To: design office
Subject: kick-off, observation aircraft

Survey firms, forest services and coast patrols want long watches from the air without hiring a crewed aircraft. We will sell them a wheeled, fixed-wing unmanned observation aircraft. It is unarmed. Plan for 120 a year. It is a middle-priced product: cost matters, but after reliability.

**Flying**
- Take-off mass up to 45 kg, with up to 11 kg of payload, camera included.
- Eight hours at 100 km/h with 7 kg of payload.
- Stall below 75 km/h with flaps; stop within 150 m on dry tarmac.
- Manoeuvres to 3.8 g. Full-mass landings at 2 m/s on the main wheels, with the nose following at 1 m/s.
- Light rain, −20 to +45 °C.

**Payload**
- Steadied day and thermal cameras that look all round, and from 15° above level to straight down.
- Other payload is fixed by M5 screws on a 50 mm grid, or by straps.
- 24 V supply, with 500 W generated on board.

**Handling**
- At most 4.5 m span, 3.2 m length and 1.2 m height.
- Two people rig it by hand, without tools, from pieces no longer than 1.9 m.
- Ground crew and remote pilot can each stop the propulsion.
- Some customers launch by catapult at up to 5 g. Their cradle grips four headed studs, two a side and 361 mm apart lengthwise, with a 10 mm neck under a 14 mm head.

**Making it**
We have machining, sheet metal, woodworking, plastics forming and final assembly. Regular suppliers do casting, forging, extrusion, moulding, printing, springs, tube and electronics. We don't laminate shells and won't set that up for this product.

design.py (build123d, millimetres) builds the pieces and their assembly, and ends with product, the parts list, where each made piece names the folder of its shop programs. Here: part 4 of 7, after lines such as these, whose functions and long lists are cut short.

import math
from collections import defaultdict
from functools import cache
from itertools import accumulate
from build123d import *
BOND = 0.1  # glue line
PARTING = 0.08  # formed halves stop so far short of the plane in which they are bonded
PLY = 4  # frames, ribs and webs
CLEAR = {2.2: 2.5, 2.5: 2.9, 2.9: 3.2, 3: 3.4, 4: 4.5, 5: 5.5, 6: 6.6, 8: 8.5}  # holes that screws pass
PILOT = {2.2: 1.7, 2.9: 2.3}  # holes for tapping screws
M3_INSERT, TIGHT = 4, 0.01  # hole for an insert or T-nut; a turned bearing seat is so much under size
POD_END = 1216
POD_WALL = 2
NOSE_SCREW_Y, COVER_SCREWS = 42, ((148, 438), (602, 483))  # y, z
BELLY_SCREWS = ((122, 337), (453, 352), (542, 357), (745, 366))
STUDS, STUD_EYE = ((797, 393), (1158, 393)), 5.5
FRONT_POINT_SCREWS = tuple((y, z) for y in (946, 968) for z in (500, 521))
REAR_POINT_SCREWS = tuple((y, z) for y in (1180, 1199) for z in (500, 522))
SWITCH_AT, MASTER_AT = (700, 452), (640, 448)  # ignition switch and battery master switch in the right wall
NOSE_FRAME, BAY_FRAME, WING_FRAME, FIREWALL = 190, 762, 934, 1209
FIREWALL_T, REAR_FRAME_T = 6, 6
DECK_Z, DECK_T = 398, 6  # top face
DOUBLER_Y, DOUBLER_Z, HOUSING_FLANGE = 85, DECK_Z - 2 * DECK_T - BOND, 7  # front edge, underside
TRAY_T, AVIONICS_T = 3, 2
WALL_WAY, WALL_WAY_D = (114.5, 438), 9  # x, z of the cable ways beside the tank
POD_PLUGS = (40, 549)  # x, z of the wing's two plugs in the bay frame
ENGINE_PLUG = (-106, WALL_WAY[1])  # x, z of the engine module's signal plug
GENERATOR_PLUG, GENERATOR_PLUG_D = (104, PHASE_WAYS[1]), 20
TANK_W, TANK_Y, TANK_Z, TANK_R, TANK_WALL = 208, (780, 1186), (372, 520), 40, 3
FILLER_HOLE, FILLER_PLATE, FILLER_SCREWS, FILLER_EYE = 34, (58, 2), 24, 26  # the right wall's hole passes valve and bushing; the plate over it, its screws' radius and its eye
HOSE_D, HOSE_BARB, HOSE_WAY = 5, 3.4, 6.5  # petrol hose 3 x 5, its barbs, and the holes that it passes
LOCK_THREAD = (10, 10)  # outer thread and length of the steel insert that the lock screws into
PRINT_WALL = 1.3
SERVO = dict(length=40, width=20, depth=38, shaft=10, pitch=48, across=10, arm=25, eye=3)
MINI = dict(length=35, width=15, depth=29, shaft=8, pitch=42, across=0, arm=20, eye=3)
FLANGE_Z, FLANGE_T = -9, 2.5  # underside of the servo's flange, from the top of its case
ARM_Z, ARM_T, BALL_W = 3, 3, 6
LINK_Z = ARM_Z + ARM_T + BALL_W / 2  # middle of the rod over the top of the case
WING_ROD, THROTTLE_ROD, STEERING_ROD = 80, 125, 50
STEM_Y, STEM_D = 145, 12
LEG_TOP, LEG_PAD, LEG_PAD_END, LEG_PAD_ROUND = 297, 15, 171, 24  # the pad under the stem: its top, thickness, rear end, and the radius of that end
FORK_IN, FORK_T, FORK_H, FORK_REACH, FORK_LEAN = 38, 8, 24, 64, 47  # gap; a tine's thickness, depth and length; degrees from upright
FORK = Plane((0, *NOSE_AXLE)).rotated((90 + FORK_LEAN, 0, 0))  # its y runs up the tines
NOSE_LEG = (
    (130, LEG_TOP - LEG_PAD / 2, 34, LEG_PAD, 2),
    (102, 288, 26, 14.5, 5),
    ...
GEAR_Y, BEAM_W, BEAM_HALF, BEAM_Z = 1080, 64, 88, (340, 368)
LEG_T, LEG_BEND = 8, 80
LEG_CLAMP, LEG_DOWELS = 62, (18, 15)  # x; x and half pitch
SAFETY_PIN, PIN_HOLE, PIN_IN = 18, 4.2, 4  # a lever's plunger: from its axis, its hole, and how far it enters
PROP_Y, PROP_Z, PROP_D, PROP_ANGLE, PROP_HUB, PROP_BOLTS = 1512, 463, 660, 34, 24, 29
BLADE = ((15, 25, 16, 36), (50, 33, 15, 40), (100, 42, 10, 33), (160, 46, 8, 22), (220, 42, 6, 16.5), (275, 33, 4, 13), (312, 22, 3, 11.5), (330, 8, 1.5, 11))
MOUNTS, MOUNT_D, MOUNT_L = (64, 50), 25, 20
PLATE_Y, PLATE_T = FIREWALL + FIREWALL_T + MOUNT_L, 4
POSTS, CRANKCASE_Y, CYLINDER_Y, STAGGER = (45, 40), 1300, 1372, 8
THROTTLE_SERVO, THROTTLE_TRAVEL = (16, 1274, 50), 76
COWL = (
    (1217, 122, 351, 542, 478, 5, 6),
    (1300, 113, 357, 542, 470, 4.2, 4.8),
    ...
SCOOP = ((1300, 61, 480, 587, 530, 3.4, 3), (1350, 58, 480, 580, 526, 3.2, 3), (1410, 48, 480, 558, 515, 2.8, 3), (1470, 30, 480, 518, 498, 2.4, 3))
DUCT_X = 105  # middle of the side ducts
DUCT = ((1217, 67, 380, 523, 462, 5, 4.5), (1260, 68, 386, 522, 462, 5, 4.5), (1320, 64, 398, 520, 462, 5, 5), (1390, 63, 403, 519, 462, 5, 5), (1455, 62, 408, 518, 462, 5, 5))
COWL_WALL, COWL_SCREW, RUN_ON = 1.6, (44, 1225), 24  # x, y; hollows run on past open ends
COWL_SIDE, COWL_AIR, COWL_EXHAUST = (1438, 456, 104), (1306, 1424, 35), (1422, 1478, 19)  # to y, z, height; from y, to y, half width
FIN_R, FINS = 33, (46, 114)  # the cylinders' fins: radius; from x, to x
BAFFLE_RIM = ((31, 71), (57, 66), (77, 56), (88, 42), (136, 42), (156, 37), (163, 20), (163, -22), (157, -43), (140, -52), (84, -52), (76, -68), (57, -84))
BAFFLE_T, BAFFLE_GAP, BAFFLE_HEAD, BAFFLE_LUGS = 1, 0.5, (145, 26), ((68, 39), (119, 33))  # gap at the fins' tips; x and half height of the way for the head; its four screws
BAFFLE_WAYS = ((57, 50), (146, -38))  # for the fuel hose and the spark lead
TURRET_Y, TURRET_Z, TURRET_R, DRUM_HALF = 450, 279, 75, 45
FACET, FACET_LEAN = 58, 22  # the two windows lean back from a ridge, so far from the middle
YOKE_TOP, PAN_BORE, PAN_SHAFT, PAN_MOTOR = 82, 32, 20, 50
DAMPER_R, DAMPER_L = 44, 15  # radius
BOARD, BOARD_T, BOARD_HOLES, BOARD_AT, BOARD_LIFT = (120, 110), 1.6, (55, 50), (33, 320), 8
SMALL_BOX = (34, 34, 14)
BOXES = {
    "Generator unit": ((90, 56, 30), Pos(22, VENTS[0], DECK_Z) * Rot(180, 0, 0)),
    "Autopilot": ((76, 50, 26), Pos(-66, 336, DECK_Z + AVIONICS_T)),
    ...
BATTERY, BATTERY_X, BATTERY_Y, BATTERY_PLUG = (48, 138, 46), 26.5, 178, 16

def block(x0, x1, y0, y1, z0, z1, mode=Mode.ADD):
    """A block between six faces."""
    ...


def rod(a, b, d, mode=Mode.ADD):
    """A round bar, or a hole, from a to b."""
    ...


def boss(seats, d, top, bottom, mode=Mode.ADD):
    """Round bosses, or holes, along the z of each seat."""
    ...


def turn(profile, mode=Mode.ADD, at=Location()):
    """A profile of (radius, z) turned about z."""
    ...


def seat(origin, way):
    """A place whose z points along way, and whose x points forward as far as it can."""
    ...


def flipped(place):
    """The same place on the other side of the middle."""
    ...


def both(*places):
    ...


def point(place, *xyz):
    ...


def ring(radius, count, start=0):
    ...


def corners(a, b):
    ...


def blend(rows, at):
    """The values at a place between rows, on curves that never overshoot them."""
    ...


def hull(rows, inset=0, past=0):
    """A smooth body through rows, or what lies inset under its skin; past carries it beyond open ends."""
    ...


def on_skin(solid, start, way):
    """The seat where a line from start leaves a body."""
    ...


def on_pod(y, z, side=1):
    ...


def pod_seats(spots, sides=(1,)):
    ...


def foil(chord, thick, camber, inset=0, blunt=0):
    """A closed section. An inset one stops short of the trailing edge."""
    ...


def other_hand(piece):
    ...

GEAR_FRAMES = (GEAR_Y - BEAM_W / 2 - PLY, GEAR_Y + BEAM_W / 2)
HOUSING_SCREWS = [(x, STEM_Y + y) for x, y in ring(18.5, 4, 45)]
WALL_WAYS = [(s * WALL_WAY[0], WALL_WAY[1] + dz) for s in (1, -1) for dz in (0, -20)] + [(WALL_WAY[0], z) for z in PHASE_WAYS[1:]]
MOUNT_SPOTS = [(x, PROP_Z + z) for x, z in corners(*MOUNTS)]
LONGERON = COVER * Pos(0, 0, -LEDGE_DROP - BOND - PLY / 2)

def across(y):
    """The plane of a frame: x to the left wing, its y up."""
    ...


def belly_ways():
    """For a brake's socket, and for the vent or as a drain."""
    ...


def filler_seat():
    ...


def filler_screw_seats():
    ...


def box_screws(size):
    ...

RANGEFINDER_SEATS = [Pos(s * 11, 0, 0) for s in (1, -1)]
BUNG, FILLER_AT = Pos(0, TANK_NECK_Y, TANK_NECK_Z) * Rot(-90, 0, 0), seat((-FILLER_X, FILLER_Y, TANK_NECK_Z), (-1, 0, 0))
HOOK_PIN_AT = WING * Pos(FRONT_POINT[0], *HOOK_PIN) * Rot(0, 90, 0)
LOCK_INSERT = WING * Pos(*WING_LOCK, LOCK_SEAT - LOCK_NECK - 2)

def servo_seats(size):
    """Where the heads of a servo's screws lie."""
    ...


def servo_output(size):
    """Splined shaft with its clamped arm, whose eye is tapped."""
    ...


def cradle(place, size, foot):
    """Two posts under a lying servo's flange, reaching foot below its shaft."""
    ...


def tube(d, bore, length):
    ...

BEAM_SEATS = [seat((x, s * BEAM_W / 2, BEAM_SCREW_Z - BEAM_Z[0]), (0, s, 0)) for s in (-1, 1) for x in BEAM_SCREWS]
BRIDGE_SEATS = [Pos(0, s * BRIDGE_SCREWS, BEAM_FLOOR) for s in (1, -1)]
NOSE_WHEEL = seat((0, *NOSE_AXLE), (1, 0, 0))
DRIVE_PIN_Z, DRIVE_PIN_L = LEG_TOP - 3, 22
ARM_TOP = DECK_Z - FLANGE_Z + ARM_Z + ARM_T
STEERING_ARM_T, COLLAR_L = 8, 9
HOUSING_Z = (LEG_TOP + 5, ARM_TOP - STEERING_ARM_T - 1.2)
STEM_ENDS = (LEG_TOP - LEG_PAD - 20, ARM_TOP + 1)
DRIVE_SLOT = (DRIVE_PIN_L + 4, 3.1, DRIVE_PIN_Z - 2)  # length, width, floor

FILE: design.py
def fork_gap():
    """The room between the tines, which runs on past their ends."""
    with BuildSketch(FORK) as s:
        SlotCenterToCenter(2 * FORK_REACH, FORK_IN, rotation=90)
    return s.sketch


@cache
def nose_leg_sections(count=48):
    """Square to the bow's centre line, from the pad to the fork."""
    spots = [Vector(0, y, z) for y, z, *_ in NOSE_LEG]
    run = list(accumulate((math.dist(a, b) for a, b in zip(spots, spots[1:])), initial=0))
    line = Edge.make_spline(spots, tangents=[Vector(FORE), -FORK.y_dir])
    sizes = [(at, *row[2:]) for at, row in zip(run, NOSE_LEG)]
    sizes = [(-10, *sizes[0][1:]), *sizes, (run[-1] + 10, *sizes[-1][1:])]  # they run on into pad and tines
    sections = []
    for k in range(count + 1):
        with BuildSketch(Plane(line @ (k / count), x_dir=(1, 0, 0), z_dir=line % (k / count)), mode=Mode.PRIVATE) as s:
            RectangleRounded(*blend(sizes, run[-1] * k / count))
        sections.append(s.sketch.face())
    return sections


@cache
def nose_leg_blank():
    """Pad, C bow and fork in one, as it is milled from both sides."""
    sections = nose_leg_sections()
    with BuildPart() as p:
        loft(sections)
        extrude(sections[0], LEG_PAD_END + 1 - NOSE_LEG[0][0], dir=REAR)
        extrude(sections[-1], FORK_REACH, dir=-FORK.y_dir)
        half = split(Pos(-FORK.y_dir * FORK_REACH) * sections[-1], FORK, mode=Mode.PRIVATE)
        revolve(half.face(), Axis(FORK.origin, FORK.x_dir), 180)
    return p.part


def make_nose_leg():
    """The bow is the nose wheel's spring, together with the tyre."""
    with BuildPart() as p:
        add(nose_leg_blank())
        extrude(fork_gap(), FORK_H, both=True, mode=Mode.SUBTRACT)
        with BuildSketch(Pos(0, LEG_PAD_END - LEG_PAD_ROUND, LEG_TOP + 1)):
            Rectangle(2 * LEG_PAD_ROUND - 2, 30, align=(Align.CENTER, Align.MIN))
            Circle(LEG_PAD_ROUND, mode=Mode.SUBTRACT)
        extrude(amount=-LEG_PAD - 2, mode=Mode.SUBTRACT)
        for y, d in ((STEM_Y, STEM_D + 0.2), (STEM_Y + SAFETY_PIN, PIN_HOLE)):
            boss([Pos(0, y, LEG_TOP)], d, 1, -LEG_PAD - 1, Mode.SUBTRACT)
        with BuildSketch(Pos(0, STEM_Y, DRIVE_SLOT[2])):
            SlotOverall(*DRIVE_SLOT[:2])
        extrude(amount=10, mode=Mode.SUBTRACT)
        boss([NOSE_WHEEL], 8.2, 40, -40, Mode.SUBTRACT)
    return p.part


def make_steering_stem():
    """M8 below, then the leg's seat, the thrust collar and the journal."""
    (a, b), r = STEM_ENDS, STEM_D / 2 - 0.02
    with BuildPart() as p:
        turn([(0, a), (3.2, a), (4, a + 0.8), (4, LEG_TOP - LEG_PAD + 1), (r, LEG_TOP - LEG_PAD + 1), (r, LEG_TOP), (10, LEG_TOP), (10, LEG_TOP + 4), (r, LEG_TOP + 4), (r, b - 0.5), (r - 0.5, b), (0, b)])
        for z in (DRIVE_PIN_Z, ARM_TOP - STEERING_ARM_T / 2):
            rod((-7, 0, z), (7, 0, z), 3, Mode.SUBTRACT)
    return p.part


def make_steering_housing():
    (a, b), under, flange = HOUSING_Z, DOUBLER_Z, HOUSING_FLANGE
    with BuildPart() as p:
        turn([(7, a + 0.5), (7.5, a), (12.5, a), (13, a + 0.5), (13, under - flange), (24, under - flange), (24, under), (11, under), (11, b - 0.5), (10.5, b), (7.5, b), (7, b - 0.5)])
        boss([Pos(x, y - STEM_Y, under) for x, y in HOUSING_SCREWS], 4, 0, -flange, Mode.SUBTRACT)  # M4
    return p.part


def make_flanged_bush():
    with BuildPart() as p:
        turn([(6.02, -12), (7, -12), (7, 0), (10, 0), (10, 1), (6.02, 1)])
    return p.part


def make_clamp_collar():
    return tube(24, 8.4, COLLAR_L)


def make_steering_arm():
    with BuildPart() as p:
        with BuildSketch():
            Polygon((11, 0), (5, SERVO["arm"]), (-5, SERVO["arm"]), (-11, 0), align=None)
            Circle(11)
            Circle(STEM_D / 2, mode=Mode.SUBTRACT)
            with Locations((0, SERVO["arm"])):
                Circle(5)
                Circle(1.5, mode=Mode.SUBTRACT)  # M3
        extrude(amount=-STEERING_ARM_T)
        rod((-12, 0, -STEERING_ARM_T / 2), (12, 0, -STEERING_ARM_T / 2), 3, Mode.SUBTRACT)
    return p.part


# ================================================================ engine module
ENGINE = Pos(0, 0, PROP_Z)
AFT = Rot(-90, 0, 0)  # turns z to point aft
PROP = Plane((0, PROP_Y, PROP_Z), x_dir=(math.cos(math.radians(PROP_ANGLE)), 0, -math.sin(math.radians(PROP_ANGLE))), z_dir=(0, 1, 0)).location
PROP_SPOTS = ring(PROP_BOLTS / 2, 6, 30)
DRIVER_Y = PROP_Y - PROP_HUB / 2  # face of the propeller driver
THROTTLE_Y = THROTTLE_SERVO[1] + THROTTLE_ROD
THROTTLE_SERVO_AT = Plane(THROTTLE_SERVO, x_dir=(0, 0, -1), z_dir=(1, 0, 0)).location
THROTTLE_AT = Pos(0, THROTTLE_ROD, 0) * THROTTLE_SERVO_AT
STATOR_SPOTS, STATOR_TERMINAL = ring(12, 3, 90), 56
EXHAUST_SEATS = [Pos(s * 108, CYLINDER_Y + s * STAGGER - 46, -24) for s in (1, -1)]
PROBE_SEAT, PROBE_THREAD, PROBE_L = seat((-118, CYLINDER_Y - STAGGER - 24, 0), (0, -1, 0)), 6, 22  # in the right head, beside its exhaust port
CARB_SEATS = [Pos(s * 9, THROTTLE_Y + 18, 41) for s in (1, -1)]
IGNITION = ((56, 24, 34), (0, -57))
BRACKET_SPOTS = [(-9, 60), (5, 60)]
MUFFLER_Z, MUFFLER_D, MUFFLER_L, PIPE_D, LAGGING = -59, 40, 108, 13, 3
SHIELD_Z, SHIELD_T, SHIELD_FLAT, SHIELD_WING, SHIELD_BEND, SHIELD_R = MUFFLER_Z - MUFFLER_D / 2 - 4, 1, 10, 18, 30, 2  # top face; half the floor's width
SHIELD_SEATS = [Pos(x, CYLINDER_Y, SHIELD_Z) * Rot(180, 0, 0) for x in (30, -30)]


def aft(x, y, z):
    return Pos(x, y, z) * AFT


BAFFLE_SPOTS = [(x, s * z) for x, z in BAFFLE_LUGS for s in (1, -1)]
BAFFLE_SEATS = [aft(s * x, CYLINDER_Y - BAFFLE_T / 2, z) for x, z in BAFFLE_SPOTS for s in (1, -1)]


def make_cylinder_baffle():
    """Slides on over the head and hugs the fins. It stands 3 clear of cowl and duct, for the engine shakes on its mounts."""
    fin, (end, head) = math.sqrt(FIN_R**2 - STAGGER**2) + BAFFLE_GAP, BAFFLE_HEAD
    edge = ((BAFFLE_RIM[-1][0], -fin), (FINS[1] + 1, -fin), (FINS[1] + 1, -head), (end, -head), (end, head), (FINS[1] + 1, head), (FINS[1] + 1, fin), (BAFFLE_RIM[0][0], fin))
    with BuildPart() as p:
        with BuildSketch(across(0)) as s:
            Polygon(*(BAFFLE_RIM + edge)[::-1], align=None)
            fillet(s.vertices(), 2)
            for spots, d in ((BAFFLE_SPOTS, CLEAR[3]), (BAFFLE_WAYS, WALL_WAY_D)):
                with Locations(spots):
                    Circle(d / 2, mode=Mode.SUBTRACT)
        extrude(amount=BAFFLE_T / 2, both=True)
    return p.part


PLATE_WINDOWS = (([(0, 42)], (60, 16, 7.5)), ([(0, -52)], (28, 20, 6)), (corners(41, 57), (20, 12, 5.5)))  # places; length, height, corner radius


def make_engine_plate():
    with BuildPart() as p:
        with BuildSketch(across(0)):
            RectangleRounded(2 * MOUNTS[0] + 24, 2 * MOUNTS[1] + 36, 16)
            Circle(28, mode=Mode.SUBTRACT)
            with Locations((56, 0), (-56, 0)):
                SlotOverall(54, 26, rotation=90, mode=Mode.SUBTRACT)
            for spots, size in PLATE_WINDOWS:
                with Locations(spots):
                    RectangleRounded(*size, mode=Mode.SUBTRACT)
            small = [(x, IGNITION[1][1] - z) for x, z in box_screws(IGNITION[0])] + BRACKET_SPOTS
            for spots, d in ((corners(*MOUNTS), CLEAR[6]), (corners(*POSTS), CLEAR[5]), (small, CLEAR[3])):
                with Locations(spots):
                    Circle(d / 2, mode=Mode.SUBTRACT)
        extrude(amount=-PLATE_T)
    return p.part

POST_L, POST_THREAD, POST_WAIST = CRANKCASE_Y - PLATE_Y - PLATE_T, 12, (10, 18)  # the waist's diameter, and how far it stays from each end


def make_engine_post():
    with BuildPart() as p:
        r, collar = POST_WAIST[0] / 2, POST_WAIST[1]
        turn([(0, 0), (6, 0), (6.5, 0.5), (6.5, collar), (r, collar), (r, POST_L - collar), (6.5, POST_L - collar), (6.5, POST_L - 0.5), (6, POST_L), (0, POST_L)])
        boss([Pos(0, 0, POST_L), Rot(180, 0, 0)], 5, 0, -POST_THREAD, Mode.SUBTRACT)  # M5
    return p.part


def bobbin(d, length, thread):
    """Rubber mount with a threaded bush in each end."""
    with BuildPart() as p:
        turn([(0, 0), (d / 2, 0), (d / 2, 2), (0.42 * d, length / 2), (d / 2, length - 2), (d / 2, length), (0, length)])
        boss([Pos(0, 0, length), Rot(180, 0, 0)], thread, 0, -0.45 * length, Mode.SUBTRACT)
    return p.part


def make_engine_mount():
    return bobbin(MOUNT_D, MOUNT_L, 6)


def make_engine():
    """Opposed twin: crankcase, finned cylinders, heads, rocker covers, plugs and intake pipes."""
    y0 = CRANKCASE_Y
    with BuildPart() as p:
        turn([(0, y0), (36, y0), (36, 1425), (22, 1445), (19, DRIVER_Y - 16), (0, DRIVER_Y - 16)], at=AFT)
        with BuildSketch(across(y0)):
            for way in (1, -1):
                SlotCenterPoint((0, 0), (POSTS[0], way * POSTS[1]), 16)
        extrude(amount=-7)
        block(-16, 16, THROTTLE_Y - 14, THROTTLE_Y + 24, 25, 37)
        for s in (1, -1):
            y = CYLINDER_Y + s * STAGGER
            fins = [pt for x in range(*FINS, 6) for pt in ((25, x), (FIN_R, x), (FIN_R, x + 2), (25, x + 2))]
            turn([(0, 20), (27, 20), (27, 44), (25, 44), *fins, (25, 122), (0, 122)], at=seat((0, y, 0), (s, 0, 0)))
            block(*sorted((s * 99, s * 117)), y - 68, y - 20, -24, -12)  # exhaust port
            for dz in (13, -13):
                with BuildSketch(Plane.YZ.offset(s * 122)):
                    with Locations((y - 6, dz)):
                        SlotOverall(44, 18)
                extrude(amount=s * 20)
                rod((s * 30, y - 38, dz), (s * 126, y - 22, dz), 7)  # push rod tube
            rod((s * 118, y + 15, 0), (s * 146, y + 24, 0), 12)  # plug cap
            rod((s * 5, 1432, 30), (s * 108, y + 24, 18), 14)
        for lug in BAFFLE_SEATS:  # on two fins' tips, or on the head
            x, y, z = lug.position
            block(x - 4, x + 4, y - 8, y, *sorted((math.copysign(FIN_R - 5 if abs(x) < FINS[1] else 18, z), z + math.copysign(4, z))))
        boss(BAFFLE_SEATS, 3, 0, -7, Mode.SUBTRACT)
        boss([aft(x, y0, z) for x, z in corners(*POSTS)], CLEAR[5], 8, 0, Mode.SUBTRACT)
        boss([aft(x, y0, z) for x, z in STATOR_SPOTS], 4, 10, 0, Mode.SUBTRACT)
        boss([s * Pos(0, dy, 0) for s in EXHAUST_SEATS for dy in (15, -15)], 4, 10, 0, Mode.SUBTRACT)
        boss(CARB_SEATS, 4, 0, -14, Mode.SUBTRACT)
        boss([PROBE_SEAT], 6.5, 2, 0, Mode.SUBTRACT)
        boss([PROBE_SEAT], 4, 0, -PROBE_THREAD - 2, Mode.SUBTRACT)
        rod((0, y0, 0), (0, DRIVER_Y, 0), 14.1, Mode.SUBTRACT)
        rod((0, y0 + 20, 0), (0, y0 + 30.2, 0), 22, Mode.SUBTRACT)
    return p.part


def make_head_probe():
    """Reads the head's temperature. About its shoulder; its hexagon stands clear of the fins."""
    with BuildPart() as p:
        turn([(0, -PROBE_THREAD), (1.6, -PROBE_THREAD), (2, 0.4 - PROBE_THREAD), (2, 0), (3, 0), (3, 11), (2, 11), (2, PROBE_L), (0, PROBE_L)])
        with BuildSketch(Plane.XY.offset(11)):
            RegularPolygon(3.5, 6, major_radius=False)
        extrude(amount=5)
    return p.part


ROTOR_Y, ROTOR_FLAT = CRANKCASE_Y - 34, 5.5  # the generator's hub bears on the crankshaft's end, and is driven by a flat


def make_crankshaft():
    y0 = CRANKCASE_Y
    with BuildPart() as p:
        turn([(0, ROTOR_Y), (7, ROTOR_Y), (7, y0 + 20.1), (10.5, y0 + 20.1), (10.5, y0 + 30.1), (7, y0 + 30.1), (7, DRIVER_Y - 15), (21, DRIVER_Y - 15), (23, DRIVER_Y - 10), (23, DRIVER_Y), (5, DRIVER_Y), (5, PROP_Y + 15), (0, PROP_Y + 15)], at=AFT)
        boss([ENGINE.inverse() * PROP * Pos(x, y, -PROP_HUB / 2) for x, y in PROP_SPOTS], 5, 0, -14, Mode.SUBTRACT)
        rod((0, ROTOR_Y, 0), (0, ROTOR_Y + 16, 0), 6, Mode.SUBTRACT)
        block(ROTOR_FLAT, 8, ROTOR_Y, ROTOR_Y + 11, -8, 8, Mode.SUBTRACT)
    return p.part


def make_generator_stator():
    with BuildPart() as p:
        turn([(7.6, 0), (18, 0), (18, -6), (34, -6), (34, -26), (17, -26), (17, -6), (7.6, -6)])
        block(17, STATOR_TERMINAL, -6, 6, -3, 0)  # the phases lie potted in this arm, until they are clear of the rotor
        block(STATOR_TERMINAL - 10, STATOR_TERMINAL, -6, 6, -10, 0)
        boss([Pos(x, -z, 0) for x, z in STATOR_SPOTS], CLEAR[4], 0, -6, Mode.SUBTRACT)
    return p.part


def make_generator_rotor():
    with BuildPart() as p:
        turn([(3.2, -38), (36, -38), (40, -34), (40, -7), (34.6, -7), (34.6, -30), (12, -30), (12, -24), (7, -24), (7, -34), (3.2, -34)])
        block(ROTOR_FLAT, 8, -6, 6, -34, -24)
    return p.part


def make_carburettor():
    y, z = THROTTLE_Y, THROTTLE_SERVO[2]
    with BuildPart() as p:
        block(-16, THROTTLE_SERVO[0], y - 13, y + 12, 37, z + 14)
        block(-14, 14, y + 12, y + 24, 37, 41)
        rod((0, y - 23, z + 3), (0, y - 13, z + 3), 20)
        rod((-16, y, z), (-24, y, z), HOSE_BARB)
        boss(CARB_SEATS, CLEAR[4], 0, -4, Mode.SUBTRACT)
        turn([(0, -12), (4.05, -12), (4.05, -7.9), (3.05, -7.9), (3.05, 0), (0, 0)], Mode.SUBTRACT, THROTTLE_AT)
    return p.part


def make_throttle_lever():
    return servo_output(MINI)


def make_air_filter():
    with BuildPart() as p:
        turn([(10, 0), (12, 0), (12, 10), (15, 12), (15, 44), (12, 47), (0, 47), (0, 10), (10, 10)])
    return p.part


def make_muffler():
    """Its headers and tailpipe are lagged where they pass the cowl and the ducts."""
    with BuildPart() as p:
        rod((-MUFFLER_L / 2, CYLINDER_Y, MUFFLER_Z), (MUFFLER_L / 2, CYLINDER_Y, MUFFLER_Z), MUFFLER_D)
        fillet(p.edges().filter_by(GeomType.CIRCLE), 8)
        for port in EXHAUST_SEATS:
            x, y, z = port.position
            with BuildSketch(port):
                SlotOverall(42, 20, rotation=90)
            extrude(amount=-4)
            with BuildLine():
                FilletPolyline((x, y, z - 2), (x, y, z - 16), (0.6 * x, y, z - 24), (0.3 * x, CYLINDER_Y - 6, MUFFLER_Z + 2), radius=12)
            with BuildSketch(port * Pos(0, 0, -2)):
                Circle(PIPE_D / 2 + LAGGING)
            sweep()
        with BuildLine() as tail:
            FilletPolyline((0, CYLINDER_Y, MUFFLER_Z), (0, 1440, MUFFLER_Z), (0, 1456, MUFFLER_Z - 22), radius=14)
        with BuildSketch(across(CYLINDER_Y)):
            with Locations((0, MUFFLER_Z)):
                Circle(7)
                Circle(6, mode=Mode.SUBTRACT)
        sweep(path=tail.line)
        with BuildSketch(across(CYLINDER_Y)):
            with Locations((0, MUFFLER_Z)):
                Circle(7 + LAGGING)
                Circle(6.5, mode=Mode.SUBTRACT)
        sweep(path=Wire(tail.line.edges()).trim(0, 0.85))
        boss(SHIELD_SEATS, 10, 0, -8)
        boss(SHIELD_SEATS, 4, 0, -7, Mode.SUBTRACT)
        boss([s * Pos(0, dy, 0) for s in EXHAUST_SEATS for dy in (15, -15)], CLEAR[4], 0, -4, Mode.SUBTRACT)
    return p.part


def make_heat_shield():
    """Between the muffler and the cowl, about the middle of its underside."""
    reach, rise = SHIELD_FLAT + SHIELD_WING * math.cos(math.radians(SHIELD_BEND)), SHIELD_T / 2 + SHIELD_WING * math.sin(math.radians(SHIELD_BEND))
    with BuildPart() as p:
        with BuildSketch(Plane.YZ):
            with BuildLine():
                FilletPolyline((-reach, rise), (-SHIELD_FLAT, SHIELD_T / 2), (SHIELD_FLAT, SHIELD_T / 2), (reach, rise), radius=SHIELD_R + SHIELD_T / 2)
            trace(line_width=SHIELD_T)
        extrude(amount=MUFFLER_L / 2, both=True)
        boss([Pos(s.position.X, 0, 0) for s in SHIELD_SEATS], CLEAR[4], 2, -1, Mode.SUBTRACT)
    return p.part


def make_throttle_bracket():
    """Carries the throttle servo over the generator."""
    (x, y, z), foot = THROTTLE_SERVO, PLATE_Y + PLATE_T
    with BuildPart() as p:
        cradle(THROTTLE_SERVO_AT * Rot(0, 0, 180) * Pos(0, 2 * MINI["shaft"] - MINI["length"], 0), MINI, 7.5)
        block(x + FLANGE_Z - 18, x + FLANGE_Z, foot, y + 35, z + 7.8, z + 12)
        for y0 in (y - 15.8, y + 27.3):
            block(x + FLANGE_Z - 9, x + FLANGE_Z, y0, y0 + 7.5, z + 7, z + 9)
        block(-14, 10, foot, foot + 12, z + 4, z + 16)
        boss([aft(sx, foot, sz) for sx, sz in BRACKET_SPOTS], PILOT[2.9], 11, 0, Mode.SUBTRACT)
    return p.part


def make_propeller():
    rows = [(r, *blend(BLADE, r)) for r in range(BLADE[0][0], PROP_D // 2 + 1, 15)]
    blade = Solid.make_loft([Pos(r, 0, 0) * Rot(pitch, 0, 0) * Pos(0, -0.42 * chord, 0) * foil(chord, thick / chord, 0, blunt=0.5) for r, chord, thick, pitch in rows])
    with BuildPart() as p:
        Cylinder(23, PROP_HUB)
        add([blade, Rot(0, 0, 180) * blade])
        Hole(5.05)
        with Locations(PROP_SPOTS):
            Hole(2.6)
    return p.part


FACE_PLATE_T = 5


def make_propeller_plate():
    with BuildPart() as p:
        turn([(5.05, 0), (22.5, 0), (22.5, FACE_PLATE_T - 1.5), (21, FACE_PLATE_T), (5.05, FACE_PLATE_T)])
        with Locations(PROP_SPOTS):
            Hole(CLEAR[5] / 2)
    return p.part


@cache
def cowl_seats():
    """The left screws, above and below."""
    return [on_skin(hull(COWL, 0, RUN_ON), (*COWL_SCREW, PROP_Z), (0, 0, way)) for way in (1, -1)]


def cowl_side():
    """The opening for a cylinder, which runs out at the front."""
    end, level, height = COWL_SIDE
    with BuildSketch(Plane.YZ) as s:
        with Locations(((end + POD_END - 30) / 2, level)):
            RectangleRounded(end - POD_END + 30, height, 14)
    return s.sketch.face()


def cowl_notch(size):
    """An opening on the parting, seen from above."""
    with BuildSketch(Pos(0, sum(size[:2]) / 2, PROP_Z)) as s:
        RectangleRounded(2 * size[2], size[1] - size[0], 9)
    return s.sketch.face()


@cache
def make_left_cowl_half():
    with BuildPart() as p:
        add(hull(COWL, 0, RUN_ON))
        add(hull(COWL, COWL_WALL, RUN_ON), mode=Mode.SUBTRACT)
        block(PARTING, 200, COWL[0][0], COWL[-1][0], 300, 600, Mode.INTERSECT)
        extrude(cowl_side(), 150, both=True, mode=Mode.SUBTRACT)
        extrude(cowl_notch(COWL_AIR), 150, mode=Mode.SUBTRACT)
        extrude(cowl_notch(COWL_EXHAUST), -150, mode=Mode.SUBTRACT)
        boss(cowl_seats(), CLEAR[2.9], 1, -4, Mode.SUBTRACT)
    return p.part


def make_right_cowl_half():
    return other_hand(make_left_cowl_half())


def make_scoop():
    """A wall in line with the baffles turns its air down ahead of them."""
    with BuildPart() as room:
        add(hull(SCOOP, PRINT_WALL, RUN_ON))
        block(-70, 70, CYLINDER_Y, CYLINDER_Y + PRINT_WALL, 470, 600, Mode.SUBTRACT)
    with BuildPart() as p:
        add(hull(SCOOP))
        add(room.part, mode=Mode.SUBTRACT)
        add(hull(COWL, -2 * BOND, RUN_ON), mode=Mode.SUBTRACT)
    return p.part


@cache
def make_left_cooling_duct():
    with BuildPart() as p:
        add(Pos(DUCT_X, 0, 0) * hull(DUCT))
        add(Pos(DUCT_X, 0, 0) * hull(DUCT, PRINT_WALL, RUN_ON), mode=Mode.SUBTRACT)
        add(hull(COWL, -2 * BOND, RUN_ON), mode=Mode.SUBTRACT)
        block(0, 90, 1200, 1460, 412, 500, Mode.SUBTRACT)
    return p.part


def make_right_cooling_duct():
    return other_hand(make_left_cooling_duct())


def cowl_bar(screw):
    """Bonded to the firewall, under two of the cowl's screws."""
    x, y, z = screw.position
    with BuildPart() as p:
        block(-x, x, FIREWALL + FIREWALL_T + BOND, FIREWALL + FIREWALL_T + 3, z - 13, z + 13)
        for s in (1, -1):
            block(s * x - 6, s * x + 6, FIREWALL + FIREWALL_T + BOND, y + 6, z - 13, z + 13)
        add(hull(COWL, COWL_WALL + 3 * BOND, RUN_ON), mode=Mode.INTERSECT)
        boss(both(screw), PILOT[2.9], 0, -15, Mode.SUBTRACT)
    return p.part


def make_upper_cowl_bar():
    return cowl_bar(cowl_seats()[0])


def make_lower_cowl_bar():
    return cowl_bar(cowl_seats()[1])


# ================================================================ turret
SIDEWAYS = Rot(0, 90, 0)  # turns z along the tilt axis, to the left
CHEEK = (DRUM_HALF + 1, DRUM_HALF + 4)
CHEEK_SCREWS = [seat((CHEEK[1], y, z), (1, 0, 0)) for y, z in ((-44, 0), (44, 0))]
TILT_FLOOR, BEZEL_Y = 31, -34
TILT_ROTOR_SPOTS, TILT_STATOR_SPOTS, TRUNNION_SPOTS, PAN_SPOTS = ring(24, 3), ring(11, 3), ring(12, 3), ring(17.5, 4, 45)
BEZEL_SPOTS = [seat((x, BEZEL_Y - 9, z), (0, -1, 0)) for x, z in corners(39, 20)]
CAMERAS = {"day": (44, -22.5, 12), "thermal": (20, 30, 8)}  # back face, height of the axis, half pitch of the screws
HOUSING_FOOT, BEARINGS_Z, STATOR_Z, PAN_MOUTH = 90, 92, 110, 2.5
FLANGE_UNDER = DECK_Z + TRAY_T + DAMPER_L - TURRET_Z
CAP_Z, CAP_H, CAP_SPOTS, RING_SPOTS = FLANGE_UNDER + 4, 8, ring(33, 4), ring(10, 3)


def turret_form(inset=0):
    with BuildPart() as p:
        with BuildSketch(Plane.XZ):
            Circle(TURRET_R - inset)
            Rectangle(2 * (TURRET_R - inset), YOKE_TOP, align=(Align.CENTER, Align.MIN))
            split(bisect_by=Plane.YZ)
        revolve(axis=Axis.Z)
    return p.part


def make_turret_yoke():
    with BuildPart() as p:
        add(turret_form())
        block(-CHEEK[0], CHEEK[0], -80, 80, -80, YOKE_TOP - 5, Mode.SUBTRACT)
        for s in (1, -1):
            block(*sorted((s * CHEEK[1], s * 80)), -80, 80, -80, YOKE_TOP - 5, Mode.SUBTRACT)
        boss([SIDEWAYS], 8, 60, 0, Mode.SUBTRACT)
        boss([SIDEWAYS * Pos(x, y, 0) for x, y in TILT_STATOR_SPOTS], CLEAR[3], 60, 0, Mode.SUBTRACT)
        boss([SIDEWAYS], 14.7, 0, -60, Mode.SUBTRACT)
        boss([SIDEWAYS * Pos(x, y, 0) for x, y in TRUNNION_SPOTS], M3_INSERT, 0, -60, Mode.SUBTRACT)
        boss(both(*CHEEK_SCREWS), M3_INSERT, 0, -4, Mode.SUBTRACT)
        boss([Pos(x, y, 0) for x, y in PAN_SPOTS], M3_INSERT, YOKE_TOP, 70, Mode.SUBTRACT)
        with BuildSketch(Plane.YZ):  # channel for the leads
            Polygon((-4, YOKE_TOP), (0, YOKE_TOP - 4), (4, YOKE_TOP), align=None)
        extrude(amount=60, both=True, mode=Mode.SUBTRACT)
        for s in (1, -1):
            block(*sorted((s * 52, s * 64)), -4, 4, 70, YOKE_TOP, Mode.SUBTRACT)
    return p.part


def make_turret_cheek():
    with BuildPart() as p:
        add(turret_form())
        add(turret_form(1.5), mode=Mode.SUBTRACT)
        boss(CHEEK_SCREWS, 9.5, 20, 0)
        add(turret_form(), mode=Mode.INTERSECT)
        block(CHEEK[1], 80, -80, 80, -80, YOKE_TOP - 5.3, Mode.INTERSECT)
        boss(CHEEK_SCREWS, CLEAR[3], 20, 0, Mode.SUBTRACT)
        boss(CHEEK_SCREWS, 6.5, 20, 3, Mode.SUBTRACT)
    return p.part


def camera_seats(which):
    y, z, half = CAMERAS[which]
    return [seat((s * half, y, z), (0, 1, 0)) for s in (1, -1)]


def drum_form():
    with Locations(SIDEWAYS):
        Sphere(TURRET_R)
    block(-DRUM_HALF, DRUM_HALF, -80, 80, -80, 80, Mode.INTERSECT)


def make_turret_drum():
    with BuildPart() as room:
        with Locations(SIDEWAYS):
            Sphere(TURRET_R - 1.8)
        block(2 - DRUM_HALF, DRUM_HALF - 2, -80, 80, -80, 80, Mode.INTERSECT)
        boss([SIDEWAYS], 62, 50, TILT_FLOOR - 4, Mode.SUBTRACT)
        boss([SIDEWAYS], 27, -37, -50, Mode.SUBTRACT)
        boss(camera_seats("day") + camera_seats("thermal"), 10, 60, 0, Mode.SUBTRACT)
        for x, z in corners(39, 20):
            block(*sorted((x * 0.9, x * 1.2)), BEZEL_Y - 1, BEZEL_Y + 11, z - 4, z + 4, Mode.SUBTRACT)
    with BuildPart() as p:
        drum_form()
        add(room.part, mode=Mode.SUBTRACT)
        block(-50, 50, -80, BEZEL_Y, -80, 80, Mode.SUBTRACT)
        boss([SIDEWAYS], 58, 50, TILT_FLOOR, Mode.SUBTRACT)
        boss([SIDEWAYS * Pos(x, y, 0) for x, y in TILT_ROTOR_SPOTS], M3_INSERT, 50, 20, Mode.SUBTRACT)
        boss([SIDEWAYS], 21 + BOND, -40, -50, Mode.SUBTRACT)  # 6801, set in retaining compound
        boss([SIDEWAYS], 18, 50, -50, Mode.SUBTRACT)
        boss(camera_seats("day") + camera_seats("thermal"), CLEAR[3], 60, 0, Mode.SUBTRACT)
        boss(camera_seats("day") + camera_seats("thermal"), 6.5, 60, 5, Mode.SUBTRACT)
        boss(BEZEL_SPOTS, PILOT[2.2], 0, -19, Mode.SUBTRACT)
    return p.part


def facet(upper):
    """The plane of a window, with its y up."""
    return Plane(Rot(-FACET_LEAN if upper else FACET_LEAN, 0, 0) * across(-FACET).location)


def window(upper, inset=0):
    with BuildSketch(facet(upper)) as s:
        if upper:
            with Locations((0, -2)):
                Circle(34 - inset)
            with Locations((0, inset - 19)):
                Rectangle(80, 60, align=(Align.CENTER, Align.MIN), mode=Mode.INTERSECT)
            fillet(s.vertices(), 7 - inset)
        else:
            with Locations((0, -2)):
                RectangleRounded(66 - 2 * inset, 42 - 2 * inset, 17 - inset)
    return s.sketch


def make_turret_bezel():
    with BuildPart() as room:
        with BuildSketch(across(BEZEL_Y)):
            Circle(55)
            Rectangle(70, 120, mode=Mode.INTERSECT)
        extrude(amount=40)
        for upper in (True, False):
            split(bisect_by=facet(upper).offset(-4), keep=Keep.BOTTOM)
    with BuildPart() as p:
        drum_form()
        block(-50, 50, -80, BEZEL_Y, -80, 80, Mode.INTERSECT)
        for upper in (True, False):
            split(bisect_by=facet(upper), keep=Keep.BOTTOM)
        add(room.part, mode=Mode.SUBTRACT)
        for upper in (True, False):
            extrude(window(upper, -BOND), -2.1, mode=Mode.SUBTRACT)
            extrude(window(upper, 2), -5, mode=Mode.SUBTRACT)
        boss(BEZEL_SPOTS, CLEAR[2.2], 0, -12, Mode.SUBTRACT)
        boss(BEZEL_SPOTS, 5, 20, 0, Mode.SUBTRACT)
    return p.part


def pane(upper):
    with BuildPart() as p:
        extrude(window(upper), -2)
    return p.part


def make_thermal_window():
    return pane(True)


def make_day_window():
    return pane(False)


def camera(which, half, lens):
    y, z, _ = CAMERAS[which]
    with BuildPart() as p:
        block(-half, half, -18, y, z - half, z + half)
        fillet(p.edges().filter_by(Axis.Y), 4)
        turn([(0, 18), (lens, 18), (lens, 38), (lens - 3, 38), (lens - 4, 35), (0, 36)], at=seat((0, 0, z), (0, -1, 0)))
        boss(camera_seats(which), 3, 0, -7, Mode.SUBTRACT)
    return p.part


def make_day_camera():
    return camera("day", 24, 21)


def make_thermal_camera():
    return camera("thermal", 17, 16)


GYRO, GYRO_AT = (16, 16, 4), Pos(-12, 33, CAMERAS["day"][1] + 24)  # on top of the day camera


def make_tilt_rotor():
    x = TILT_FLOOR
    with BuildPart() as p:
        turn([(3.5, x), (28, x), (28, x + 2), (20, x + 2), (20, x + 11), (17.5, x + 11), (17.5, x + 3), (5, x + 3), (5, x + 11), (6, x + 11), (6, x + 13), (3.5, x + 13)])
        boss([Pos(a, b, x) for a, b in TILT_ROTOR_SPOTS], CLEAR[3], 2, 0, Mode.SUBTRACT)
    return p.part


def make_tilt_stator():
    x = TILT_FLOOR
    with BuildPart() as p:
        turn([(5.05, x + 3.1), (17.2, x + 3.1), (17.2, x + 11.5), (19, x + 11.5), (19, CHEEK[0]), (3.5, CHEEK[0]), (3.5, x + 13.1), (6.05, x + 13.1), (6.05, x + 10.9), (5.05, x + 10.9)])
        boss([Pos(a, b, CHEEK[0]) for a, b in TILT_STATOR_SPOTS], 3, 0, -7, Mode.SUBTRACT)
    return p.part


def make_trunnion():
    """About the face that lies on the yoke; its nose takes a 6801 bearing."""
    shoulder = DRUM_HALF - CHEEK[1]
    with BuildPart() as p:
        turn([(4, shoulder - 5.5), (5.5, shoulder - 5.5), (6, shoulder - 5), (6, shoulder), (7.25, shoulder), (7.25, 0), (16, 0), (16, 3), (4, 3)])
        with Locations(TRUNNION_SPOTS):
            Hole(CLEAR[3] / 2)
    return p.part


def make_pan_shaft():
    """Two 6804 bearings, the rotor and the encoder ring are clamped on it by a nut M20 x 1."""
    r = PAN_SHAFT / 2
    with BuildPart() as p:
        turn([(4, YOKE_TOP + PAN_MOUTH), (4 + PAN_MOUTH, YOKE_TOP), (22, YOKE_TOP), (22, YOKE_TOP + 4), (11.75, YOKE_TOP + 4), (11.75, BEARINGS_Z), (r, BEARINGS_Z), (r, CAP_Z - 0.6), (r - 0.6, CAP_Z), (7, CAP_Z), (7, CAP_Z - 19), (4, CAP_Z - 19)])
        boss([Pos(x, y, YOKE_TOP) for x, y in PAN_SPOTS], CLEAR[3], 4, 0, Mode.SUBTRACT)
    return p.part


def make_pan_housing():
    bore, motor = (PAN_BORE - TIGHT) / 2, PAN_MOTOR / 2 + 0.02
    with BuildPart() as p:
        turn([(14.5, HOUSING_FOOT), (19, HOUSING_FOOT), (19, 104), (28, 107), (28, FLANGE_UNDER), (52, FLANGE_UNDER), (52, CAP_Z), (motor + 0.5, CAP_Z), (motor, CAP_Z - 0.5), (motor, STATOR_Z),
              (22, STATOR_Z), (22, 107.5), (bore + 0.5, 107.5), (bore, 107), (bore, BEARINGS_Z), (14.5, BEARINGS_Z)])
        boss([Pos(x, y, CAP_Z) for x, y in ring(DAMPER_R, 4, 45)], CLEAR[4], 0, -4, Mode.SUBTRACT)
        boss([Pos(x, y, CAP_Z) for x, y in CAP_SPOTS], 3, 0, -4, Mode.SUBTRACT)  # M3
    return p.part


def make_pan_cap():
    with BuildPart() as p:
        turn([(6.3, CAP_H - 4), (22, CAP_H - 4), (22, -1.5), (24.8, -1.5), (24.8, 0), (37, 0), (37, 2), (25, 2), (25, CAP_H), (6.3, CAP_H)])
        boss([Pos(x, y, 0) for x, y in CAP_SPOTS], CLEAR[3], 3, 0, Mode.SUBTRACT)
        boss([Pos(x, y, 0) for x, y in RING_SPOTS], PILOT[2.2], CAP_H, 0, Mode.SUBTRACT)
        boss([Pos(18.5, 0, 0)], 9, CAP_H, -2, Mode.SUBTRACT)  # leads of the motor and encoder
    return p.part


def turned(*profile):
    with BuildPart() as p:
        turn(profile)
    return p.part


def make_pan_stator():
    return turned((15.5, STATOR_Z), (PAN_MOTOR / 2, STATOR_Z), (PAN_MOTOR / 2, STATOR_Z + 12), (15.5, STATOR_Z + 12))


def make_pan_rotor():
    return turned((10.01, BEARINGS_Z + 14), (11.8, BEARINGS_Z + 14), (11.8, STATOR_Z), (15, STATOR_Z), (15, STATOR_Z + 13), (10.01, STATOR_Z + 13))


def make_encoder_ring():
    return turned((10.01, STATOR_Z + 13), (17, STATOR_Z + 13), (17, STATOR_Z + 17), (10.01, STATOR_Z + 17))


def make_encoder_head():
    with BuildPart() as p:
        turn([(17.6, STATOR_Z + 12), (PAN_MOTOR / 2, STATOR_Z + 12), (PAN_MOTOR / 2, STATOR_Z + 16), (17.6, STATOR_Z + 16)])
        block(-30, 30, 0, 30, 0, 200, Mode.INTERSECT)
    return p.part


def make_lock_nut():
    with BuildPart() as p:
        turn([(10, 0), (13, 0), (14, 1), (14, 6), (10, 6)])
        with PolarLocations(14, 4):
            Box(3, 4, 14, mode=Mode.SUBTRACT)
    return p.part


def make_slip_ring():
    with BuildPart() as p:
        turn([(0, 1.5), (13, 1.5), (13, 0), (6.2, 0), (6.2, -24), (3.05, -24), (3.05, -16), (0, -16)])
        with Locations(RING_SPOTS):
            Hole(CLEAR[2.2] / 2)
    return p.part


def make_slip_ring_rotor():
    return turned((0, -16.1), (3, -16.1), (3, -24.2), (3.95, -24.2), (3.95, -33), (0, -33))


def make_turret_damper():
    return bobbin(15, DAMPER_L, 4)


# ================================================================ electrics
GNSS = (36, 36, 12)


def unit_box(size, aerial=0):
    """A cased unit on its underside, with two tapped holes and its sockets on top."""
    with BuildPart() as p:
        with BuildSketch():
            RectangleRounded(*size[:2], 3)
        extrude(amount=size[2])
        chamfer(p.edges().group_by(Axis.Z)[-1], 1)
        block(-size[0] / 2 + 4, size[0] / 2 - 4 - 12 * bool(aerial), -4, 4, size[2], size[2] + 4)
        if aerial:
            turn([(0, 0), (4, 0), (4, 14), (3, aerial), (0, aerial)], at=Pos(size[0] / 2 - 8, 0, size[2]))
        boss([Pos(x, y, 0) for x, y in box_screws(size)], 3, 7, 0, Mode.SUBTRACT)
    return p.part


def make_generator_unit():
    """Its fan stands over the belly's inlet."""
    size, place = BOXES["Generator unit"]
    fan = Pos(-place.position.X, 0, size[2])
    with BuildPart() as p:
        add(unit_box(size))
        with BuildSketch(fan):
            RectangleRounded(40, 40, 4)
        extrude(amount=10)
        turn([(9, 5), (19, 5), (19, 10), (9, 10)], Mode.SUBTRACT, fan)
    return p.part


def make_autopilot():
    return unit_box(BOXES["Autopilot"][0])


def make_main_radio():
    return unit_box(BOXES["Main radio"][0], 100)


def make_backup_radio():
    return unit_box(BOXES["Backup radio"][0], 85)


def make_transponder():
    return unit_box(BOXES["Transponder"][0], 68)


def make_gimbal_driver():
    return unit_box(SMALL_BOX)


def make_payload_outlet():
    return unit_box(SMALL_BOX)


def make_satellite_receiver():
    return unit_box(GNSS)


def make_ignition_unit():
    return unit_box(IGNITION[0])


def make_battery():
    with BuildPart() as p:
        Box(*BATTERY, align=(Align.CENTER, Align.CENTER, Align.MIN))
        fillet(p.edges().filter_by(Axis.Y), 3)
        block(BATTERY_PLUG - 8, BATTERY_PLUG + 8, BATTERY[1] / 2, BATTERY[1] / 2 + 9, 20, 28)  # XT60
    return p.part


def make_rangefinder():
    with BuildPart() as p:
        block(-22, 22, -15, 15, -58, 0)
        fillet(p.edges().filter_by(Axis.Z), 4)
        boss([Location()], 22, -58, -80)
        boss(RANGEFINDER_SEATS, 3, 0, -7, Mode.SUBTRACT)
    return p.part


def make_power_board():
    with BuildPart() as p:
        with BuildSketch():
            RectangleRounded(*BOARD, 3)
            with Locations(corners(*BOARD_HOLES)):
                Circle(1.6, mode=Mode.SUBTRACT)
        extrude(amount=BOARD_T)
    return p.part


def make_ignition_switch():
    with BuildPart() as p:
        block(-6.5, 6.5, -4, 4, -13, -POD_WALL - BOND)
        block(-5, 5, -0.4, 0.4, -18, -13)
        turn([(0, -3), (3, -3), (3, 5), (1.4, 5), (1.6, 14), (0, 14.7)])
    return p.part


MASTER_L = 24


def make_master_switch():
    with BuildPart() as p:
        block(-MASTER_L / 2, MASTER_L / 2, -8, 8, -17, -POD_WALL - BOND)
        turn([(0, -3), (6, -3), (6, 7), (2.5, 7), (3, 19), (0, 20.5)])
    return p.part


# ================================================================ standard parts
def screw(d, length, head, drive):
    """A head's profile over a plain shank, with a hexagon socket."""
    with BuildPart() as p:
        turn([(0, -length), (0.39 * d, -length), (d / 2, 0.12 * d - length), (d / 2, 0), *head, (0, head[-1][1])])
        with BuildSketch(Plane.XY.offset(head[-1][1])):
            RegularPolygon(drive / 2, 6, major_radius=False)
        extrude(amount=-0.55 * head[-1][1], mode=Mode.SUBTRACT)
    return p.part


def make_cap_screw(d, length):  # ISO 4762
    r = {3: 2.75, 4: 3.5, 5: 4.25, 6: 5, 8: 6.5}[d]
    return screw(d, length, [(r, 0), (r, 0.9 * d), (0.9 * r, d)], {3: 2.5, 4: 3, 5: 4, 6: 5, 8: 6}[d])


def make_button_screw(d, length):  # ISO 7380
    r, h = {3: 2.85, 4: 3.8, 5: 4.75, 6: 5.25, 8: 7}[d], 0.55 * d
    return screw(d, length, [(r, 0), (r, 0.15 * h), (0.9 * r, 0.4 * h), (0.45 * r, h)], 0.62 * d)


def make_tapping_screw(d, length):
    r, h = 0.95 * d, 0.83 * d
    with BuildPart() as p:
        turn([(0, -length), (0.1 * d, -length), (d / 2, 0.8 * d - length), (d / 2, 0), (r, 0), (r, 0.58 * h), (0.65 * r, h), (0, h)])
        with BuildSketch(Plane.XY.offset(h)):
            Rectangle(d, 0.25 * d)
            Rectangle(0.25 * d, d)
        extrude(amount=-h / 2, mode=Mode.SUBTRACT)
    return p.part


def make_nut(d):  # ISO 10511
    flats, height, whole = {3: (5.5, 2.4, 4), 4: (7, 3.2, 5), 6: (10, 5.2, 7), 8: (13, 6.8, 9.2)}[d]
    with BuildPart() as p:
        with BuildSketch():
            RegularPolygon(flats / 2, 6, major_radius=False)
        extrude(amount=height)
        turn([(0, height), (0.47 * flats, height), (0.4 * flats, whole), (0, whole)])
        Hole(d / 2)
    return p.part


def make_washer(d):  # ISO 7089
    return tube(2.25 * d, d + 0.3, d / 5)


WIDE_WASHER = (24, 6.4, 2)  # spreads an engine mount's screw over the plywood


def make_wave_washer(d):  # DIN 137, pressed flat
    return tube(2 * d, d + 0.4, 0.5)


def make_insert(d, length):
    return turned((d / 2, -length), (d / 2 + 0.5, -length), (d / 2 + 0.5, 0), (d / 2, 0))


def make_thread_insert(d, outside, length):
    return turned((d / 2, -length), (outside / 2, -length), (outside / 2, 0), (d / 2, 0))


def make_t_nut(d, barrel, length):
    return turned((d / 2, -length), (barrel / 2, -length), (barrel / 2, 0), (1.75 * d, 0), (1.75 * d, 1), (d / 2, 1))


def make_dowel(d, length):  # ISO 2338
    return turned((0, 0), (0.4 * d, 0), (d / 2, 0.1 * d), (d / 2, length - 0.1 * d), (0.4 * d, length), (0, length))


BEARINGS = {"608": (8, 22, 7, 12.5), "6801": (12, 21, 5, 14.9), "6804": (20, 32, 7, 23.8)}  # bore, outside, width, inner ring


def make_inner_ring(kind):
    bore, _, width, land = BEARINGS[kind]
    return tube(land, bore, width)


def make_outer_ring(kind):
    _, outside, width, land = BEARINGS[kind]
    r, lip, shield = outside / 2, (outside - (land - BEARINGS[kind][0])) / 2, land / 2 + 0.05
    return turned((shield, 0.3), (lip, 0.3), (lip, 0), (r, 0), (r, width), (lip, width), (lip, width - 0.3), (shield, width - 0.3))


# ================================================================ putting it together
UP, DOWN, LEFT, RIGHT, FORE, REAR = (0, 0, 1), (0, 0, -1), (1, 0, 0), (-1, 0, 0), (0, -1, 0), (0, 1, 0)
OVER = Rot(180, 0, 0)
PLACES, BODIES = defaultdict(list), defaultdict(list, airframe=[])
JOINS, JOINTS, STOPS, LOOPS, DRIVES, CABLES = [], [], [], [], [], []
# How a piece is turned to serve on the other side.
TURNED = {
    **dict.fromkeys(("Rudder upper skin", "Hinge tape", "Longeron", "Lock clip"), Rot(0, 180, 0)),
    **dict.fromkeys(("Outer web", "Tail web", "Boom ferrule", "Tail ferrule", "Tail socket", "Boom spine", "Cylinder baffle", "Hinge leaf", "Leg lever", "Brake coil", "Latch base", "Wing latch"), Rot(0, 0, 180)),
}

class Unit:
    """Pieces that are put together aside, in a frame of the left side; side -1 builds the right one."""

    def __init__(self, name, frame=Location(), side=0, body="airframe"):
        self.hand = ("", "left ", "right ")[side]
        self.name, self.frame, self.side, self.body, self.steps = self.hand + name, frame, side, body, []

    def at(self, place=Location()):
        return flipped(self.frame * place) if self.side < 0 else self.frame * place

    def spot(self, *xyz):
        return [round(v, 3) for v in self.at(Pos(*xyz)).position]

    def way(self, way):
        return [round(v, 5) for v in self.at(Pos(*way)).position - self.at().position]

    def step(self, names, way, travel):
        """A way is a direction, or a list of straight moves."""
        how = {"path": [self.way(w) for w in way]} if isinstance(way, list) else {"from": self.way(way), "travel": travel}
        self.steps.append({"put": names, **(how if self.steps else {})})

    def copy(self, piece, place=Location(), body=None):
        """A piece named with a leading * has a hand."""
        name = (self.hand + piece[1:]).capitalize() if piece[0] == "*" else piece
        PLACES[name].append(self.at(place) * (TURNED.get(name, Location()) if self.side < 0 else Location()))
        BODIES[body or self.body].append(f"{name}-{len(PLACES[name])}")
        return BODIES[body or self.body][-1]

    def put(self, piece, places=Location(), way=UP, travel=100, body=None, **joins):
        names = [self.copy(piece, place, body) for place in (places if isinstance(places, list) else [places])]
        self.step(names, way, travel)
        for kind, others in joins.items():
            join(kind, names, others)
        return names if isinstance(places, list) else names[0]

    def screw(self, piece, seats, travel=None, body=None, **joins):
        """Each copy goes in against the z of its seat."""
        ways = defaultdict(list)
        for s in seats:
            ways[tuple(round(v, 5) for v in Plane(s).z_dir)].append(s)
        return [name for way, places in ways.items() for name in self.put(piece, places, way, travel or float(piece.split("x")[-1]) + 6, body, **joins)]

    def take(self, unit, way=UP, travel=100):
        self.steps.append({"group": unit.name, "steps": unit.steps})
        self.step([f"@{unit.name}"], way, travel)

    def hinge(self, name, on, place, span=None, **more):
        """A body that turns about the z of a place; it has the joint's name."""
        axis = Plane(self.at(place)).z_dir
        JOINTS.append({"name": name, "type": "hinge", "on": on, "moves": name, "at": list(self.at(place).position), "axis": list(axis * (self.side or 1)), **({"range": list(span)} if span else {}), **more})
        return name


def join(kind, these, those):
    JOINS.extend([a, b, kind] for a in ([these] if isinstance(these, str) else these) for b in ([those] if isinstance(those, str) else those))


def stops(joint, span, at_start, at_end):
    STOPS.extend({"joint": joint, "at": at, "between": pair} for at, pair in zip(span, (at_start, at_end)))


def drive(joint, by, rated, peak, speed, **more):
    DRIVES.append({"joint": joint, "by": by, "rated": rated, "peak": peak, "speed": speed, **more})


def sunk(seats, depth):
    return [s * Pos(0, 0, -depth) for s in seats]


def painted(seats):
    """Heads on a formed skin lie on its filler and paint."""
    return sunk(seats, -2 * BOND)


def along(place, way=UP):
    return tuple(point(place, *way) - place.position)


def bearing(unit, kind, place, outer_body, inner_body, way, seat_in, held="press"):
    outer, inner = unit.copy(f"Bearing {kind} outer ring", place, outer_body), unit.copy(f"Bearing {kind} inner ring", place, inner_body)
    unit.step([outer, inner], way, 60)
    join(held, outer, seat_in)
    return inner


def fit_servo(unit, kind, place, swing, name, way, screw="Tapping screw 2.9x9.5"):
    """A servo on its seats, with its arm turned by swing from the long side."""
    unit.hinge(f"{name} arm", "airframe", place)
    pair = [unit.copy(f"{kind} case", place), unit.copy(f"{kind} output", place * Rot(0, 0, swing), f"{name} arm")]
    unit.step(pair, way, 60)
    unit.screw(screw, [place * s for s in servo_seats(SERVO if kind == "Servo" else MINI)])
    return pair


def fit_rod(unit, piece, name, near, far, worked, way, travel=120):
    """A pushrod from the eye on a servo's arm to the point far on what it works."""
    axis = Plane(near).z_dir
    place = Plane(near.position, x_dir=(far - near.position).cross(axis), z_dir=axis).location
    ends = ((place, f"{name} arm"), (Pos(far - near.position) * place, worked))
    unit.hinge(f"{name} rod", f"{name} arm", place)
    unit.step([unit.copy(piece, place, f"{name} rod"), *(unit.copy(f"{piece} ball", at, body) for at, body in ends)], way, travel)
    for at, body in ends:
        unit.screw("Cap screw M3x10", [at * Pos(0, 0, BALL_W / 2)], body=body)
    LOOPS.append({"between": [f"{name} rod", worked], "at": unit.spot(*far), "axis": unit.way(tuple(axis))})


def arm_eye(servo, size, swing):
    return servo * Rot(0, 0, swing) * Pos(0, size["arm"], LINK_Z)


# ---------------------------------------------------------------- pod
def fit_ledge(unit, piece, seats, half, insert="Insert M4x6"):
    strip = Unit(piece.strip("*").lower(), side=unit.side * (piece[0] == "*"))
    name = strip.put(piece)
    strip.screw(insert, sunk(seats, POD_WALL + 3 * BOND), press=name)
    unit.take(strip, RIGHT, 260)
    join("glue", name, half)
    return name


def pod_half(side):
    u = Unit("pod half", side=side)
    half = u.put("*pod half")
    upper = fit_ledge(u, "*cover ledge", pod_seats(COVER_SCREWS[1:]), half)
    u.put("Longeron", LONGERON, RIGHT, 160, glue=[half, upper, u.put("*front ledge", way=RIGHT, travel=260, glue=half)])
    fit_ledge(u, "*belly ledge", pod_seats(BELLY_SCREWS[1:]), half)
    for piece, stud in zip(("*front stud pad", "*rear stud pad"), pod_seats(STUDS)):
        fit_ledge(u, piece, [stud], half, "Insert M6x8")
    front, rear = Unit("front hardpoint", side=side), Unit("rear hardpoint", side=side)
    front.put("Dowel 8x18", HOOK_PIN_AT, RIGHT, 30, glue=(first := front.put("*front hardpoint")))
    second = rear.put("*rear hardpoint")
    rear.screw("Lock insert", [LOCK_INSERT * Pos(0, 0, -LOCK_THREAD[1]) * OVER], 15)
    for point_unit in (front, rear):
        u.take(point_unit, RIGHT, 160)
    join("glue", [first, second], half)
    u.screw("Button screw M3x8", pod_seats(FRONT_POINT_SCREWS + REAR_POINT_SCREWS))
    u.screw("Catapult stud", pod_seats(STUDS), 20)
    if side < 0:
        for switch, nut, at in (("Ignition switch", "Switch nut", SWITCH_AT), ("Master switch", "Master switch nut", MASTER_AT)):
            u.put(switch, on_pod(*at), along(on_pod(*at), DOWN), 40)
            u.screw(nut, [on_pod(*at)], 25)
        beside(u, 0, Location()).put("Filler ring", way=LEFT, travel=30, glue=half)
    way = belly_ways()[0]
    u.step([socket := u.copy("Brake socket", way), u.copy("Brake plug", way)], along(way, DOWN), 30)
    join("glue", socket, half)
    return u, half


def fit_connector(u, kind, place, way, frame):
    u.step([socket := u.copy(f"{kind} socket", place), u.copy(f"{kind} plug", place)], way, 50)
    join("glue", socket, frame)


def fit_port(u, piece, place):
    u.screw(piece, [place], 40, snap=u.screw("Tank grommet", [place], 30, snap="Tank-1"))


def fit_filler(u):
    """From outside, into the closed pod."""
    fit_port(u, "Filling valve", FILLER_AT)
    lid, face = Unit("filler plate"), -FILLER_PLATE[1] - 3 * BOND
    lid.screw("Filler grommet", sunk([filler_seat()], face), 15, snap=lid.put("Filler plate"))
    u.take(lid, RIGHT, 20)
    u.screw("Tapping screw 2.9x9.5", sunk(filler_screw_seats(), face - BOND))


def tank_and_frames():
    u = Unit("tank and frames")
    u.put("Tank")
    frames = []
    for piece, y, thickness, liner in (
        ("Rear gear frame", GEAR_FRAMES[1], REAR_FRAME_T, "Thick frame grommet"),
        ("Front gear frame", GEAR_FRAMES[0], PLY, "Frame grommet"),
        ("Wing frame", WING_FRAME, PLY, "Frame grommet"),
    ):
        lined = Unit(piece.lower())
        frames.append(lined.put(piece))
        lined.steps.append({"put": [band := lined.copy("Tank band", Pos(0, y + thickness / 2, sum(TANK_Z) / 2))], "in_place": "wound"})
        join("glue", band, frames[-1])
        lined.put(liner, [aft(x, y + thickness, z) for x, z in WALL_WAYS], REAR, 15, snap=frames[-1])
        u.take(lined, FORE, y - TANK_Y[0] + 30)
    frames.append(u.put("Keel", way=DOWN, travel=40, glue=frames[1:]))
    beam = Unit("gear beam", Pos(0, GEAR_Y, BEAM_Z[0]))
    beam.put("Dowel 6x14", [Pos(x, y, -LEG_T + 1) for x, y in corners(*LEG_DOWELS)], DOWN, 30, press=beam.put("Gear beam"))
    beam.put("Leg bridge", way=DOWN, travel=20)
    beam.screw("Cap screw M6x20", BRIDGE_SEATS, 50)
    u.take(beam, DOWN, 60)
    u.screw("Button screw M5x12", [beam.frame * s * Pos(0, 0, PLY) for s in BEAM_SEATS[:3]])
    u.screw("Button screw M5x16", [beam.frame * s * Pos(0, 0, REAR_FRAME_T) for s in BEAM_SEATS[3:]])
    wall = Unit("firewall")
    frames.append(wall.put("Firewall"))
    wall.put("Tank stop", BUNG, FORE, 20, glue=frames[-1])
    wall.put("Engine mount", [aft(x, FIREWALL + FIREWALL_T, z) for x, z in MOUNT_SPOTS], REAR, 30)
    seats = [aft(x, FIREWALL, z) * OVER for x, z in MOUNT_SPOTS]
    wall.screw("Wide washer", seats, 15)
    wall.screw("Button screw M6x16", sunk(seats, -WIDE_WASHER[2]))
    for bar in ("Upper cowl bar", "Lower cowl bar"):
        wall.put(bar, way=REAR, travel=30, glue=frames[-1])
    for kind, (x, z) in (("Generator", GENERATOR_PLUG), ("Engine", ENGINE_PLUG)):
        fit_connector(wall, kind, aft(x, FIREWALL + FIREWALL_T, z), REAR, frames[-1])
    u.take(wall, REAR, 40)
    fit_port(u, "Fuel pickup", BUNG)
    front = Unit("bay frame")
    frames.append(front.put("Bay frame"))
    front.put("Tank pad", aft(0, BAY_FRAME + PLY, sum(TANK_Z) / 2), REAR, 20, glue=frames[-1])
    for s in (1, -1):
        fit_connector(front, "Wing lead", aft(s * POD_PLUGS[0], BAY_FRAME + PLY, POD_PLUGS[1]), FORE, frames[-1])
    u.take(front, FORE, 60)
    return u, frames
